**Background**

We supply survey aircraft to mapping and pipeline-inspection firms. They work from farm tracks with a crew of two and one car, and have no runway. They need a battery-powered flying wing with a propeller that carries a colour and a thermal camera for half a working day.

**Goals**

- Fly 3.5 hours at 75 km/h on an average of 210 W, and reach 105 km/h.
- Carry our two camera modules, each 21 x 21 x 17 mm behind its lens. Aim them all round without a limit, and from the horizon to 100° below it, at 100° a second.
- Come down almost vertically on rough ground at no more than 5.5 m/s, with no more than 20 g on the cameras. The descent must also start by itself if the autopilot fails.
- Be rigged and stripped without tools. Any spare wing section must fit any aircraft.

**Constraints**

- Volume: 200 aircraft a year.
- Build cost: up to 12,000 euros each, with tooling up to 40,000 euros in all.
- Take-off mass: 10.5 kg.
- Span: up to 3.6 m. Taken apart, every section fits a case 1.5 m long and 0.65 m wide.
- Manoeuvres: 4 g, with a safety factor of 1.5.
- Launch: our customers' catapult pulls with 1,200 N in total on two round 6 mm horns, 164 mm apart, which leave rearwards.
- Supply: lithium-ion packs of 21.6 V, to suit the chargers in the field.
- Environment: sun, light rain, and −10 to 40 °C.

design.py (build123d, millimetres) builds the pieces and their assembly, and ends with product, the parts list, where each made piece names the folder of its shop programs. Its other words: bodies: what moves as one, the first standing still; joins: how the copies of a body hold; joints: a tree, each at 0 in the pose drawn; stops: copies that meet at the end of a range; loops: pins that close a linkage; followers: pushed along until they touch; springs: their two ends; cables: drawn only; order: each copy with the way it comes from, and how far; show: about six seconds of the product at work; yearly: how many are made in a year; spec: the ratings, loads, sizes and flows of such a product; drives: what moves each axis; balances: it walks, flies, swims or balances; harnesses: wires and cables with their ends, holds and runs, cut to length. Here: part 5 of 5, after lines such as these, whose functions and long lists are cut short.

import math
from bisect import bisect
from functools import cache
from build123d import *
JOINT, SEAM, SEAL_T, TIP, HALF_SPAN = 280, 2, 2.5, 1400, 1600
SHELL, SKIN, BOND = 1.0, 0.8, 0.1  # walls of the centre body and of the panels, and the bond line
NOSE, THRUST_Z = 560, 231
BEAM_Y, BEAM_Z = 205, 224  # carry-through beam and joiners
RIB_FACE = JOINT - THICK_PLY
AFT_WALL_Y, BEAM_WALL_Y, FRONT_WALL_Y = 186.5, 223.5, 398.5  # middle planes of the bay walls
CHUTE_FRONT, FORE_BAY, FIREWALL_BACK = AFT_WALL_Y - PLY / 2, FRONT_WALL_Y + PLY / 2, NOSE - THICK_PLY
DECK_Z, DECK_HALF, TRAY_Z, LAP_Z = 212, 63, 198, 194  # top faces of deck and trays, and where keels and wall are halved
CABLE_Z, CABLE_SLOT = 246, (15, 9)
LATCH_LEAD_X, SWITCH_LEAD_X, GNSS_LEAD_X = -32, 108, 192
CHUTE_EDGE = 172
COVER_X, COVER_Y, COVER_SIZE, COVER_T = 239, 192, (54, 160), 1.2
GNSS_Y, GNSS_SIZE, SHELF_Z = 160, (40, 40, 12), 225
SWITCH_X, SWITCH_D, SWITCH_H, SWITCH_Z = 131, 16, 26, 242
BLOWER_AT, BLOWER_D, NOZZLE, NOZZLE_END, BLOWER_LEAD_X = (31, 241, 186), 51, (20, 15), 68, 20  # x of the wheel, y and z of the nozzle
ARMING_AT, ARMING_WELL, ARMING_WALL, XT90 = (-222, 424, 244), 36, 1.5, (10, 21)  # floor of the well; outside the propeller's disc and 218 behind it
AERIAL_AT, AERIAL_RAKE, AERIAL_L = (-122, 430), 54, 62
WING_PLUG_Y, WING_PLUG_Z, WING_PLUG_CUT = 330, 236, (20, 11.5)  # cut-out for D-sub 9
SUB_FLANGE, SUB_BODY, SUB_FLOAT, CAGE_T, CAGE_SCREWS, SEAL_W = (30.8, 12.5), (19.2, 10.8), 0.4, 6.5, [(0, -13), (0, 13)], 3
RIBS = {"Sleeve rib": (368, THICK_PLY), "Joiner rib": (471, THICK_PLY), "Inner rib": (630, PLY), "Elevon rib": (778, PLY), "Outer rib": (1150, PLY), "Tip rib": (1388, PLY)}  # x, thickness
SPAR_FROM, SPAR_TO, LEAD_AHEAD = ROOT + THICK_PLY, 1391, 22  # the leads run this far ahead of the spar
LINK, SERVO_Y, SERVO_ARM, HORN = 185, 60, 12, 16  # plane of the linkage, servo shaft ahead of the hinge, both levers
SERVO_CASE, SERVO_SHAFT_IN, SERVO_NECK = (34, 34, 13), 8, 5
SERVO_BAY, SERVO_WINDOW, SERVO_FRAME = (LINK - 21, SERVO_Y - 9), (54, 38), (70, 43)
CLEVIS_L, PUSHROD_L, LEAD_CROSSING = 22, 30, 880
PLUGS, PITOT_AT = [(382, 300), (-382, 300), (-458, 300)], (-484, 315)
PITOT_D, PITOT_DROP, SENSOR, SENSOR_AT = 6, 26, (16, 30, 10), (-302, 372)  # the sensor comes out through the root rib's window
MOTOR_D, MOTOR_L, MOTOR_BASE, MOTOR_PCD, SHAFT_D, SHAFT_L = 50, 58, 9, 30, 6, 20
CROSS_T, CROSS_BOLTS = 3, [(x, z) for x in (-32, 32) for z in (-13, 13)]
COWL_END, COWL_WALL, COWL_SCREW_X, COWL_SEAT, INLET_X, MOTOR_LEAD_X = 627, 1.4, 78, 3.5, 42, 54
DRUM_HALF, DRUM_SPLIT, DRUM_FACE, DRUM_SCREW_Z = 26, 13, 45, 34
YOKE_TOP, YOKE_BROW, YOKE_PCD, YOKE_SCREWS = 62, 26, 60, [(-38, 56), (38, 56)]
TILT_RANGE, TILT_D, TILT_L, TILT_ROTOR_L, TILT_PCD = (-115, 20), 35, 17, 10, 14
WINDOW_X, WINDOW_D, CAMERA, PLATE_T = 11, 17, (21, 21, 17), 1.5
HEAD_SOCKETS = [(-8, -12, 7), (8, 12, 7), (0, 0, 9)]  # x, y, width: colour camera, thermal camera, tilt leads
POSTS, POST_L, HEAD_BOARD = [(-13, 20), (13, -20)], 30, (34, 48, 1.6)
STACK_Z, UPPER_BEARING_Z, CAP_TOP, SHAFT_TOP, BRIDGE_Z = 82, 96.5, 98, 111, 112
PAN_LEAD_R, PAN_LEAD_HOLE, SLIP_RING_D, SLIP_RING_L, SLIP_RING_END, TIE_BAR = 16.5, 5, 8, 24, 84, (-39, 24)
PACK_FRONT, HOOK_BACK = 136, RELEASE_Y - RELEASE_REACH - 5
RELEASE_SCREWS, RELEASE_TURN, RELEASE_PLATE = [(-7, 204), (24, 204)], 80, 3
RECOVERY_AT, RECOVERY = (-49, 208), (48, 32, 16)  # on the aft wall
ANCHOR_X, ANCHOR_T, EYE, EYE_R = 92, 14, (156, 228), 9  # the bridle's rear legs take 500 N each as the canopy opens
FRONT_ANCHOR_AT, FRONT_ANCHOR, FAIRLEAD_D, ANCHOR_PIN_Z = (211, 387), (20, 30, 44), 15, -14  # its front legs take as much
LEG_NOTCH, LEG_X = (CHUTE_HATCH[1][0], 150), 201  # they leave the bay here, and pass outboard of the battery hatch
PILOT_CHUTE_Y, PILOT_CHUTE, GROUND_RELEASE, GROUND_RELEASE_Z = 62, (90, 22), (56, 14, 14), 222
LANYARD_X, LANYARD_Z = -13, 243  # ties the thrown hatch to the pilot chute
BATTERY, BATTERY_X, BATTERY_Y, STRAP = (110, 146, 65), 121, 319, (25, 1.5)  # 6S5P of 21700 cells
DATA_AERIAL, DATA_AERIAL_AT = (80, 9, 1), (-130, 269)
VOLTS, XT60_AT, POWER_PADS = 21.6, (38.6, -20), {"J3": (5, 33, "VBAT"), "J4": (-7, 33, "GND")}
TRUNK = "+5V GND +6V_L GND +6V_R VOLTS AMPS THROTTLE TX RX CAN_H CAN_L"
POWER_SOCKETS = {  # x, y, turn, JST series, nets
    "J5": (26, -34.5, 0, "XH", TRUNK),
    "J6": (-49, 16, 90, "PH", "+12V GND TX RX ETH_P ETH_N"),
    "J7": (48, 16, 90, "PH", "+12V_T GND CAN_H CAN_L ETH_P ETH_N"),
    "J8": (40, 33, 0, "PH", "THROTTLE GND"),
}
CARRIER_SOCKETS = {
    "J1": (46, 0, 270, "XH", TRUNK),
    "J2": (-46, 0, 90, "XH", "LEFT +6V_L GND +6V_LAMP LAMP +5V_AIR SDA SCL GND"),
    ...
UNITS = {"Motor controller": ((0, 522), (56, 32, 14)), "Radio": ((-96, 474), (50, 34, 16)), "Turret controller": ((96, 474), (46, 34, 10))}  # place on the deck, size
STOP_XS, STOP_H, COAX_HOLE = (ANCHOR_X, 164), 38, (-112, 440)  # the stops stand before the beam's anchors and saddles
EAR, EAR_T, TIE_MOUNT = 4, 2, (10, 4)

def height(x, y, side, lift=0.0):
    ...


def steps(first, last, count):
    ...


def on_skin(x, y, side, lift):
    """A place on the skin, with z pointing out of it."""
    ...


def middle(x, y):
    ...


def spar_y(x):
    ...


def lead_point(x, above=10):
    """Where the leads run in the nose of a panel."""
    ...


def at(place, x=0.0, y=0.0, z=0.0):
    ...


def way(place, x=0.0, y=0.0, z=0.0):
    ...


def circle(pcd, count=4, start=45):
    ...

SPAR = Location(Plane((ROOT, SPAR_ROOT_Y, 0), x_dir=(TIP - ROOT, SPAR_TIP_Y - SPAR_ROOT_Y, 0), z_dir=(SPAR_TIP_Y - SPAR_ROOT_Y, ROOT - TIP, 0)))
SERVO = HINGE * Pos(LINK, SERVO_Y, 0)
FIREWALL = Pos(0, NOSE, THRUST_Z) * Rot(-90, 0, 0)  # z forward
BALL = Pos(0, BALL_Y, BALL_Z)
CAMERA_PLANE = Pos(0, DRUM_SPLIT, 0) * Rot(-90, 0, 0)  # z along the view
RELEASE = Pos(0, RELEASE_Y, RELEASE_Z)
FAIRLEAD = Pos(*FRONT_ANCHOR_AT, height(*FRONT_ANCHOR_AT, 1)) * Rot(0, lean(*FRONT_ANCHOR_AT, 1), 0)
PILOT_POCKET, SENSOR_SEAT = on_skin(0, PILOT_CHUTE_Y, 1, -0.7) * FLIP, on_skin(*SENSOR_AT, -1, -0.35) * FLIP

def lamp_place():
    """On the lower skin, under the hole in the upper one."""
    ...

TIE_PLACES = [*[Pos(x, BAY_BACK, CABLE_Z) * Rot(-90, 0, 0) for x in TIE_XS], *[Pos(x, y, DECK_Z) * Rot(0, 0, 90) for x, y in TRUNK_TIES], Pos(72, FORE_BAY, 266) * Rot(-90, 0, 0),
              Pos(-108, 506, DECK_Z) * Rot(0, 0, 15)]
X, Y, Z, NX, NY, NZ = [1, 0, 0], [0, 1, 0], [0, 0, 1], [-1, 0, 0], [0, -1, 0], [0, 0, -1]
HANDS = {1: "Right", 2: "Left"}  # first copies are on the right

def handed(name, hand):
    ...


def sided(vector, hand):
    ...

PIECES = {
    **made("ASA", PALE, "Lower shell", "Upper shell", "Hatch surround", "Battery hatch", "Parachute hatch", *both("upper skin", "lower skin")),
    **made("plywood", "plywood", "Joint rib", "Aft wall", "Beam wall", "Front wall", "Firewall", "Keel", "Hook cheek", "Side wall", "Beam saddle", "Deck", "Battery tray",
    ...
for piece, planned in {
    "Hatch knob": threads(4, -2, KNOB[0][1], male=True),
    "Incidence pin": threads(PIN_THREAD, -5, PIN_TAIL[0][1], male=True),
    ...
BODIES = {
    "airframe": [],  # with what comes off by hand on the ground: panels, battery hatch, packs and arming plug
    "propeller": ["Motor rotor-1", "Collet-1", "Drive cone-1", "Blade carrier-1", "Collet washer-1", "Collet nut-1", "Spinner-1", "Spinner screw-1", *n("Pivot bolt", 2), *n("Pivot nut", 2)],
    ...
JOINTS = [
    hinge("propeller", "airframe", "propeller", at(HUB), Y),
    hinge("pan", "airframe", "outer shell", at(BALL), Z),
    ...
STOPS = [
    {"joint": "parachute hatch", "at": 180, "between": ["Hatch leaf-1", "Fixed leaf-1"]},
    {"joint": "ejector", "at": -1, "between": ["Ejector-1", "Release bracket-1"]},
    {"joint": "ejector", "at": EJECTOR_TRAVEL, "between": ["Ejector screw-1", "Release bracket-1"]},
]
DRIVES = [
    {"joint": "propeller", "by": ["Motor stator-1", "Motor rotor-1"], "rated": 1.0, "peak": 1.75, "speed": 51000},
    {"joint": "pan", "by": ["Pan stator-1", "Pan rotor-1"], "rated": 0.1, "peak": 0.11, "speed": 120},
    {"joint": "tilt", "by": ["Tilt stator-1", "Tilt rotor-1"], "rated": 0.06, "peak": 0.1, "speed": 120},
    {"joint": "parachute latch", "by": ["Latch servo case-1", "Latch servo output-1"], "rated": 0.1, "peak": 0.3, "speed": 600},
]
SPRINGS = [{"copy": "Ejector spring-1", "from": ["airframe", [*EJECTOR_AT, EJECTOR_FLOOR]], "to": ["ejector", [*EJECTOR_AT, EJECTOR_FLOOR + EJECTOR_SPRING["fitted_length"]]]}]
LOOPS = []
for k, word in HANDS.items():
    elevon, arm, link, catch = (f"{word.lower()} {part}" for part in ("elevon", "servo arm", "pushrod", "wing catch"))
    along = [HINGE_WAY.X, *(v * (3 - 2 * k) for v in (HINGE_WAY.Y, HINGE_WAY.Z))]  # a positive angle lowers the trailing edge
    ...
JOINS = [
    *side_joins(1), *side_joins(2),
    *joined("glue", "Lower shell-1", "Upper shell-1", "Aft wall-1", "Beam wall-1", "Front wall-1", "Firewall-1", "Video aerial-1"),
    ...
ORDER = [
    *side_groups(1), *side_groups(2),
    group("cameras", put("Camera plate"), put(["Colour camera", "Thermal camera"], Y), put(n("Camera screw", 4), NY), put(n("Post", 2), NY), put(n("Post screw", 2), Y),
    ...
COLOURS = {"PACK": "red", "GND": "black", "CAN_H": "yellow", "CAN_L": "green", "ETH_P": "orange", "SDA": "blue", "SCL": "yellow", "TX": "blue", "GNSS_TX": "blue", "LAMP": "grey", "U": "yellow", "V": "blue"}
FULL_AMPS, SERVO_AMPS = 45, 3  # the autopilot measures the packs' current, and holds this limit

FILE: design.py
AMPS = {"+5V": 0.7, "+5V_AIR": 0.05, "+5V_GNSS": 0.1, "+6V_L": SERVO_AMPS, "+6V_R": SERVO_AMPS, "+6V_LAMP": 0.05, "+6V_CHARGE": 0.1, "+6V_LATCH": 0.8, "+12V": 0.7, "+12V_T": 1.6}


def end(piece, by, point, out, row=None, **more):
    return {"on": piece, "by": by, "at": point, "out": out, **({"row": row} if row else {}), **more}


def socket(board, ref):
    return {"board": f"{board} board-1", "ref": ref, "keyed": "by its length and a marker sleeve"}


def nets(table, ref):
    return table[ref][-1].split()


def wires(names, one, other, size="AWG26", first=1, onto=1, amps=None):
    """One wire a net, between pins that count up at both ends; a return carries what the strongest rail beside it does."""
    load = {**AMPS, "GND": max(AMPS.get(net, 0.05) for net in names)}
    return [[net, f"{one}.{first + k}", f"{other}.{onto + k}", f"{size} {'red' if net[0] == '+' else COLOURS.get(net, 'white')}", amps or load.get(net, 0.05)] for k, net in enumerate(names)]


def ties(*numbers, d=4):
    return {f"t{k}": {"tie": f"Tie mount-{k}", "at": at(TIE_PLACES[k - 1], z=TIE_MOUNT[1] + d / 2), "along": way(TIE_PLACES[k - 1], 1)} for k in numbers}


def taped(k, point):
    return {"by": "tape", "on": handed("lower skin", k), "at": point, "along": sided(way(SPAR, 1), k)}


def run(cover, *via):
    return {"via": list(via), "cover": cover}


def harness(name, after, ends, runs, holds=None, **conductors):
    return {"name": name, "after": after, "ends": ends, "holds": holds or {}, "runs": runs, **conductors}


def cups(piece, x, out, k, count):
    """The solder cups of a D-sub 9."""
    pins = {str(pin + 1): sided([x, WING_PLUG_Y + 2.74 * (pin - 2 if pin < 5 else pin - 6.5), WING_PLUG_Z + (1.42 if pin < 5 else -1.42)], k) for pin in range(count)}
    return end(f"{piece}-{k}", "solder", sided([x, WING_PLUG_Y, WING_PLUG_Z], k), sided(out, k), pins=pins, fitted_in_place=True)


def ring_leads(piece, by, z, out, pcd):
    return end(piece, by, at(BALL, z=z), out, pins={str(k): at(BALL, x, y, z) for k, (x, y) in enumerate(circle(pcd, len(RING_NETS)), 1)})


def on_unit(name, x, side, z=5):
    """A point of a unit's front (side 1) or rear face, and the way out."""
    (x0, y0), size = UNITS[name]
    return [x0 + x, y0 + side * size[1] / 2, DECK_Z + z], [0, side, 0]


def aerial_socket(x):
    return end("Radio-1", "U.FL", on_unit("Radio", x, -0.8, UNITS["Radio"][1][2])[0], Z, exit=NY, keyed="by a marker sleeve")


def on_recovery(by, x, z, out, row, **more):
    """A socket of the recovery controller; x and z are shares of its half sizes."""
    return end("Recovery controller-1", by, [RECOVERY_AT[0] + x * RECOVERY[0] / 2, CHUTE_FRONT - RECOVERY[2] / 2, RECOVERY_AT[1] + z * RECOVERY[1] / 2], out, row, keyed="by a marker sleeve", **more)


def on_sensor(by, y):
    """A port in the airspeed sensor's outboard face."""
    return end("Airspeed sensor-1", by, at(SENSOR_SEAT, -SENSOR[0] / 2, y, SENSOR[2] / 2 + 1), way(SENSOR_SEAT, -1), way(SENSOR_SEAT, y=1))


def inline(out, mate):
    """One half of the plug pair at which the ball parts from the pan drive."""
    return {"by": "JST SH 6", "at": at(BALL, -18, 0, 55), "out": out, "row": Y, "body": "outer shell", "fitted_in_place": True, "mates": mate}


def panel_harness(k):
    names, ribs = WING_NETS[k], [sided(lead_point(x), k) for x, _ in RIBS.values()]
    ends = {
        "plug": cups("Wing plug", SPAR_FROM + 1, X, k, len(names)),
        "servo": end(f"Servo case-{k}", "JST PA 3", sided(at(SERVO, -SERVO_NECK - SERVO_CASE[0], SERVO_BAY[1] - SERVO_Y), k), sided(way(SERVO, -1), k), sided(way(SERVO, y=1), k)),
        "lamp": end(f"Position lamp-{k}", "solder", sided(at(lamp_place(), -4.5, 0, 7), k), sided(way(lamp_place(), -1), k), Y),
    }
    holds = {f"t{i}": taped(k, sided(lead_point(x, 2.3), k)) for i, x in enumerate((410, 550, 690, 830, 950, 1075), 1)}
    crossing = sided([LEAD_CROSSING, spar_y(LEAD_CROSSING), middle(LEAD_CROSSING, spar_y(LEAD_CROSSING))], k)
    runs = [["plug", 145, ribs[0], "t1", 149, ribs[1], "t2", 149, ribs[2], "t3", 149, ribs[3], "t4"], run("twisted", "t4", 149, crossing, "servo"), run("twisted", "t4", 128, "t5", 134, "t6", 125, ribs[4], "lamp")]
    cores = wires(names[:3], "plug", "servo", "AWG22") + wires(names[3:5], "plug", "lamp", first=4)
    if names[5:]:
        ends["sensor"] = on_sensor("JST GH 4", -9)
        runs.append(run("twisted", "plug", 70, "sensor"))
        cores += wires(names[5:], "plug", "sensor", first=6)
    return harness(f"{HANDS[k]} panel", handed("upper spar cap", k), ends, runs, holds, wires=cores)


def wing_wires(k):
    """From the carrier board to a wing socket."""
    return wires(WING_NETS[k][:3], "wing", "socket", "AWG22 PTFE") + wires(WING_NETS[k][3:], "wing", "socket", "AWG26 PTFE", 4, 4)


def lead(name, after, one, other, kind, d, *via, **holds):
    """A ready-made cable or a hose between two ends."""
    return harness(name, after, {"a": one, "b": other}, [["a", *via, "b"]], holds, cables=[{"kind": kind, "d": d, "from": "a", "to": "b"}])


def loom(name, after, one, other, names, size, cover, *via, amps=None):
    """Single wires between two ends."""
    return harness(name, after, {"a": one, "b": other}, [run(cover, "a", *via, "b") if cover else ["a", *via, "b"]], wires=wires(names, "a", "b", size, amps=amps))


WING_NETS = {1: nets(CARRIER_SOCKETS, "J3"), 2: nets(CARRIER_SOCKETS, "J2")}
HEAD_NETS, PHASES = nets(POWER_SOCKETS, "J7"), ["U", "V", "W"]
RING_NETS = HEAD_NETS + HEAD_NETS[:4]
VIEW = BALL * CAMERA_PLANE
(_, ESC_Y), (ESC_L, *_) = UNITS["Motor controller"]
PROBE, WHIP = on_skin(*PITOT_AT, -1, SKIN), on_skin(*AERIAL_AT, -1, SHELL)
HEAD_MOUTHS = [at(VIEW, x, y, 4 - PLATE_T - POST_L) for x, y, _ in HEAD_SOCKETS]
ARMING_CUPS = [at(Pos(*ARMING_AT), XT90[0] / 2, y, -17) for y in (0, -5.5, 5.5)]
HARNESSES = [
    *[loom(f"{word} pack", f"Battery strap-{k}", end(f"Battery-{k}", "lead", sided([BATTERY_X + 29, BATTERY_Y + BATTERY[1] / 2, TRAY_Z + 34], k), Y, sided(X, k), pitch=5),
           socket("Power", f"J{3 - k}"), ["GND", "PACK"], "AWG12 silicone", None, 115, amps=FULL_AMPS / 2) for k, word in HANDS.items()],
    harness("Main power", "@nose",
            {"board": socket("Power", "J3"), "plug": end("Arming socket-1", "solder", ARMING_CUPS[0], X, pins={"1": ARMING_CUPS[1], "2": ARMING_CUPS[2]}),
             "esc": end("Motor controller-1", "lead", [-ESC_L / 2, ESC_Y + 9, DECK_Z + 9], NX)},
            [["plug", 145, [-160, 470, 226], "t10"], ["t10", 90, "esc"], ["t10", 148, [-25, 495, 250], "board"]], ties(10, d=9),
            wires=[["VBAT", "board.1", "plug.1", "AWG10 silicone red", FULL_AMPS], ["ARMED", "plug.2", "esc.1", "AWG10 silicone red", FULL_AMPS]]),
    loom("Return", "@nose", socket("Power", "J4"), end("Motor controller-1", "lead", [-ESC_L / 2, ESC_Y - 9, DECK_Z + 9], NX), ["GND"], "AWG10 silicone", None, 90, [-46, 494, 236], amps=FULL_AMPS),
    loom("Motor", "@nose", end("Motor controller-1", "bullet", [ESC_L / 2, ESC_Y, DECK_Z + 10], X, Y, pitch=7, amps=80, mm2=6), end("Motor stator-1", "lead", at(FIREWALL, MOTOR_D / 2, 0, CROSS_T + 6), X, Z, pitch=4.6),
         PHASES, "AWG12 silicone", None, 85, [MOTOR_LEAD_X + 3, FIREWALL_BACK, THRUST_Z], amps=0.8 * FULL_AMPS),
    loom("Throttle", "Unit screw-1", socket("Power", "J8"), end("Motor controller-1", "lead", *on_unit("Motor controller", 20, -1, 9), X), nets(POWER_SOCKETS, "J8"), "AWG26", "twisted", 40, amps=0.05),
    loom("Radio", "Unit screw-1", socket("Power", "J6"), end("Radio-1", "JST GH 6", *on_unit("Radio", 14, -1, 9), X), nets(POWER_SOCKETS, "J6"), "AWG26", "twisted", 65, [-66, 446, 238]),
    loom("Turret feed", "Unit screw-1", socket("Power", "J7"), end("Turret controller-1", "JST PA 6", *on_unit("Turret controller", -10, 1), X), HEAD_NETS, "AWG26", "twisted", 80, [68, 498, 236]),
    harness("Trunk", "Tie mount-8", {"power": socket("Power", "J5"), "carrier": socket("Carrier", "J1")},
            [run("braid", "power", 85, [48, 408, 240], [59, 388, 222], "t8", 60, "t7", 75, [59, 292, 222], [52, 270, 240], "carrier")], ties(7, 8, d=6),
            wires=wires(TRUNK.split()[:5], "power", "carrier", "AWG22 PTFE") + wires(TRUNK.split()[5:], "power", "carrier", "AWG26 PTFE", 6, 6)),
    loom("Recovery", "@deck", socket("Carrier", "J5"), on_recovery("JST GH 3", 0.3, 1, Z, X), nets(CARRIER_SOCKETS, "J5"), "AWG26", "twisted",
         95, [LATCH_LEAD_X, BEAM_WALL_Y, CABLE_Z], [LATCH_LEAD_X, AFT_WALL_Y, CABLE_Z]),
    loom("Latch", "Recovery screw-1", on_recovery("JST PA 3", -0.5, 1, Z, X), end("Latch servo case-1", "lead", at(RELEASE, -6.1, 0, -12), NX, Y), ["RELEASE", "+6V_LATCH", "GND"], "AWG26", "twisted", 70),
    *[loom(f"{HANDS[k]} blower", "@deck", on_recovery("JST GH 2", 1, z, X, Y), end(f"Blower-{k}", "lead", sided([BLOWER_LEAD_X, BLOWER_AT[1] - 7.5, BLOWER_AT[2]], k), NY, X), ["+7V4", "GND"], "AWG26", "twisted",
           length, *[sided([BLOWER_LEAD_X, y, BLOWER_AT[2]], k) for y in (AFT_WALL_Y, BEAM_WALL_Y)], amps=0.7) for k, z, length in ((1, -0.4, 105), (2, -0.8, 70))],
    harness("Right body", "@deck",
            {"wing": socket("Carrier", "J3"), "gnss": socket("Carrier", "J4"), "safe": socket("Carrier", "J6"), "socket": cups("Wing socket", RIB_FACE - CAGE_T, NX, 1, 5),
             "receiver": end("Satellite receiver-1", "JST GH 4", [COVER_X - GNSS_SIZE[0] / 2, GNSS_Y, SHELF_Z + 6], NX, Y), "switch": end("Safety switch-1", "lead", [SWITCH_X - SWITCH_D / 2, BEAM_Y, CABLE_Z], NX, Z)},
            [["wing", 32, "fork"], ["gnss", 45, "fork"], ["safe", 45, "fork"], run("braid", "fork", 26, "t4", 85, "t5", 65, "t6", 125, [240, 290, 240], "socket"),
             run("twisted", "t4", 60, [SWITCH_LEAD_X, BEAM_WALL_Y, CABLE_Z], "switch"), run("twisted", "t5", 120, [GNSS_LEAD_X, BEAM_WALL_Y, CABLE_Z], [GNSS_LEAD_X, AFT_WALL_Y, CABLE_Z], "receiver")],
            {"fork": {"at": [56, 235, CABLE_Z], "along": X}, **ties(4, 5, 6, d=5)},
            wires=wing_wires(1) + wires(nets(CARRIER_SOCKETS, "J4"), "gnss", "receiver") + wires(nets(CARRIER_SOCKETS, "J6"), "safe", "switch", amps=0.05)),
    harness("Left body", "@deck", {"wing": socket("Carrier", "J2"), "socket": cups("Wing socket", RIB_FACE - CAGE_T, NX, 2, 9)},
            [run("braid", "wing", 48, "t3", 85, "t2", 70, "t1", 130, [-240, 290, 240], "socket")], ties(1, 2, 3, d=5), wires=wing_wires(2)),
    *[panel_harness(k) for k in HANDS],
    *[lead(f"{name} hose", "Airspeed sensor-1", end("Pitot probe-1", "fitting", at(PROBE, 0, y, -4), way(PROBE, z=-1)), on_sensor("fitting", 7 - 2 * y), "silicone hose 3x1.5", 3,
           105, [-RIBS["Joiner rib"][0], 320 - 4 * y, 240], "t", 130, [-RIBS["Sleeve rib"][0], 352 - 4 * y, 238], t=taped(2, [-410, 335 - 4 * y, height(410, 335 - 4 * y, -1) + 1.7]))
      for name, y in (("Pitot", -1.7), ("Static", 1.7))],
    lead("Video coax", "Video aerial-1", aerial_socket(-16), end("Video aerial-1", "lead", at(WHIP, z=-4), way(WHIP, z=-1)), "coax", 1.13, 55, [*COAX_HOLE, DECK_Z]),
    lead("Data coax", "Data aerial-1", aerial_socket(-4), end("Data aerial-1", "lead", [DATA_AERIAL_AT[0] + 20, FORE_BAY + DATA_AERIAL[2], DATA_AERIAL_AT[1]], Y), "coax", 1.13, 80),
    harness("Turret", "Flange screw-1",
            {**{name: end("Turret controller-1", f"JST GH {pins}", *on_unit("Turret controller", x, -1), X, fitted_in_place=True) for name, pins, x in (("head", 10, -12), ("drive", 3, 3), ("angle", 4, 14))},
             "ring": ring_leads("Slip ring body-1", "solder", BRIDGE_Z + 3, Z, 6), "motor": end("Pan stator-1", "lead", at(BALL, 0, PAN_LEAD_R, STACK_Z + 11.6), Z, X, pitch=0.9),
             "reader": end("Encoder reader-1", "solder", at(BALL, 12, -12, CAP_TOP + 9), Z, [1, 1, 0])},
            [*[[plug, 38, "fork"] for plug in ("head", "drive", "angle")], run("braid", "fork", 55, "t9", 60, "crown"), ["crown", 55, "ring"], ["crown", 50, "motor"], ["crown", 65, "reader"]],
            {"fork": {"at": [97, 438, 244], "along": [0, -1, 1]}, "crown": {"at": [26, 378, 274], "along": [-1, -2, 0]}, **ties(9, d=5)},
            wires=wires(RING_NETS, "head", "ring", "AWG30 PTFE", amps=0.45) + wires(PHASES, "drive", "motor", "AWG28 PTFE", amps=0.8) + wires(["+5V", "GND", "SDA", "SCL"], "angle", "reader", "AWG30 PTFE", amps=0.05)),
    harness("Slip ring leads", "@pan drive",
            {"ring": ring_leads("Slip ring rotor-1", "lead", SLIP_RING_END, NZ, 2.6), "ball": inline(X, "Ball.ring"),
             "tilt": end("Tilt stator-1", "JST SH 4", at(BALL, DRUM_HALF + TILT_L - 4, 0, TILT_D / 2), Z, Y, fitted_in_place=True)},
            [["ring", 21, "fork"], run("twisted", "fork", 75, at(BALL, 30, 0, 50), "tilt"), ["fork", 20, "ball"]], {"fork": {"at": at(BALL, z=YOKE_TOP + 2), "along": Z, "body": "outer shell"}},
            wires=wires(HEAD_NETS, "ring", "ball", "AWG32 PTFE", amps=0.45) + wires(HEAD_NETS[:4], "ring", "tilt", "AWG32 PTFE", first=7, amps=0.3)),
    harness("Ball", "@inner shell", {"ring": inline(NX, "Slip ring leads.ball"), "head": end("Head board-1", "JST SH 6", HEAD_MOUTHS[2], Y, Z, after="Head board-1")},
            [run("twisted", "ring", 40, "cheek"), ["cheek", 65, at(BALL, -DRUM_HALF - 6), at(BALL, 8 - DRUM_HALF), "head"]],
            {"cheek": {"tie": "Idler cheek-1", "at": at(BALL, TIE_BAR[0] + 2.6, 0, TIE_BAR[1]), "along": Z, "after": "Idler stub-1"}}, wires=wires(HEAD_NETS, "ring", "head", "AWG32 PTFE", amps=0.45)),
    *[loom(f"{name} lead", "Head board-1", end(f"{name}-1", "JST SH 4", at(VIEW, side * WINDOW_X), NY, X), end("Head board-1", "JST SH 4", mouth, Y, X, keyed="by its length"),
           ["+5V", "USB_N", "USB_P", "GND"], "AWG32 PTFE", "twisted", 28, amps=0.25) for name, side, mouth in zip(("Colour camera", "Thermal camera"), (-1, 1), HEAD_MOUTHS)],
]

# The bridle hangs the wing level on four legs from the ground release. The front ones are flat tapes that lie on the top under tear-off film, outboard of the battery hatch
LEG_WAY = [(LEG_NOTCH[0] + 8, LEG_NOTCH[1] + 4, [2, 1, 0]), (LEG_X - 16, CHUTE_EDGE, [1, 1, 0]), *[(LEG_X, y, Y) for y in steps(215, 340, 3)], (FRONT_ANCHOR_AT[0] - 3, FRONT_ANCHOR_AT[1] - 12, [0.3, 1, 0])]
LINK_EYE = [21, PACK_FRONT - GROUND_RELEASE[1] / 2, GROUND_RELEASE_Z + GROUND_RELEASE[2]]
FRONT_LEG = [
    (LINK_EYE, [1, 1, 0]), ([ANCHOR_X, PACK_FRONT + 3, LINK_EYE[2]], X), ([LEG_NOTCH[0] - 2, LEG_NOTCH[1], height(*LEG_NOTCH, 1) - 3], Z),
    *[(at(place), way(place, *along)) for x, y, along in LEG_WAY for place in [on_skin(x, y, 1, SHELL + 0.7)]], (at(FAIRLEAD, 0, -2, -3), NZ), (at(FAIRLEAD, 0, -2.5, ANCHOR_PIN_Z), NZ),
]
REAR_LEG = [(LINK_EYE, [1, 1, 0]), ([ANCHOR_X - 30, PACK_FRONT + 5, EYE[1]], X), ([ANCHOR_X - 10, *EYE], X), ([ANCHOR_X + ANCHOR_T / 2, *EYE], X)]
BRIDLE = [
    *[{"d": d, "finish": finish, "through": [["airframe", sided(point, k), sided(along, k)] for point, along in leg]} for k in HANDS for leg, d, finish in ((FRONT_LEG, 1, "#dcd6c4 fabric"), (REAR_LEG, 3, "yellow fabric"))],
    {"d": 1.5, "finish": "yellow fabric", "through": [["hatch", [LANYARD_X, HOOK_BACK, LANYARD_Z], NY], ["airframe", [LANYARD_X, PILOT_CHUTE_Y + PILOT_CHUTE[0] / 2, LANYARD_Z], NY]]},
]  # sewn loops at the ends, and the lines' slack in the bag, are left out

product = {
    "name": "Flying wing survey drone",
    "yearly": 200,
    "pieces": PIECES,
    "bodies": BODIES,
    "joins": JOINS,
    "joints": JOINTS,
    "stops": STOPS,
    "loops": LOOPS,
    "springs": SPRINGS,
    "followers": [{"joint": "ejector", "between": ["Ejector-1", "Hatch hook-1"], "toward": 1}],
    "drives": DRIVES,
    "balances": True,  # in flight, by autopilot and elevons
    "cables": BRIDLE,
    "harnesses": HARNESSES,
    "order": ORDER,
    "show": [
        {"move": {"propeller": 720, "right elevon": -18, "left elevon": -18, "tilt": -45}, "seconds": 1, "steady": True},
        {"move": {"propeller": 1800, "right elevon": -18, "left elevon": 18, "pan": 170, "tilt": -20}, "seconds": 1.5, "steady": True},
        {"move": {"propeller": 2520, "right elevon": 18, "left elevon": -18, "pan": 250, "tilt": -100}, "seconds": 1, "steady": True},
        {"move": {"propeller": 3240, "right elevon": 0, "left elevon": 0, "pan": 360, "tilt": 0}, "seconds": 1, "steady": True},
        {"move": {"blade 1 fold": 70, "blade 2 fold": 70, "parachute latch": RELEASE_TURN}, "seconds": 0.7},
        {"move": {"parachute hatch": 110}, "seconds": 1},
    ],
    "spec": {"size": [2 * HALF_SPAN, None, None], "grams": 10500, "volts": VOLTS, "watts": 210, "run_hours": 3.5},
}
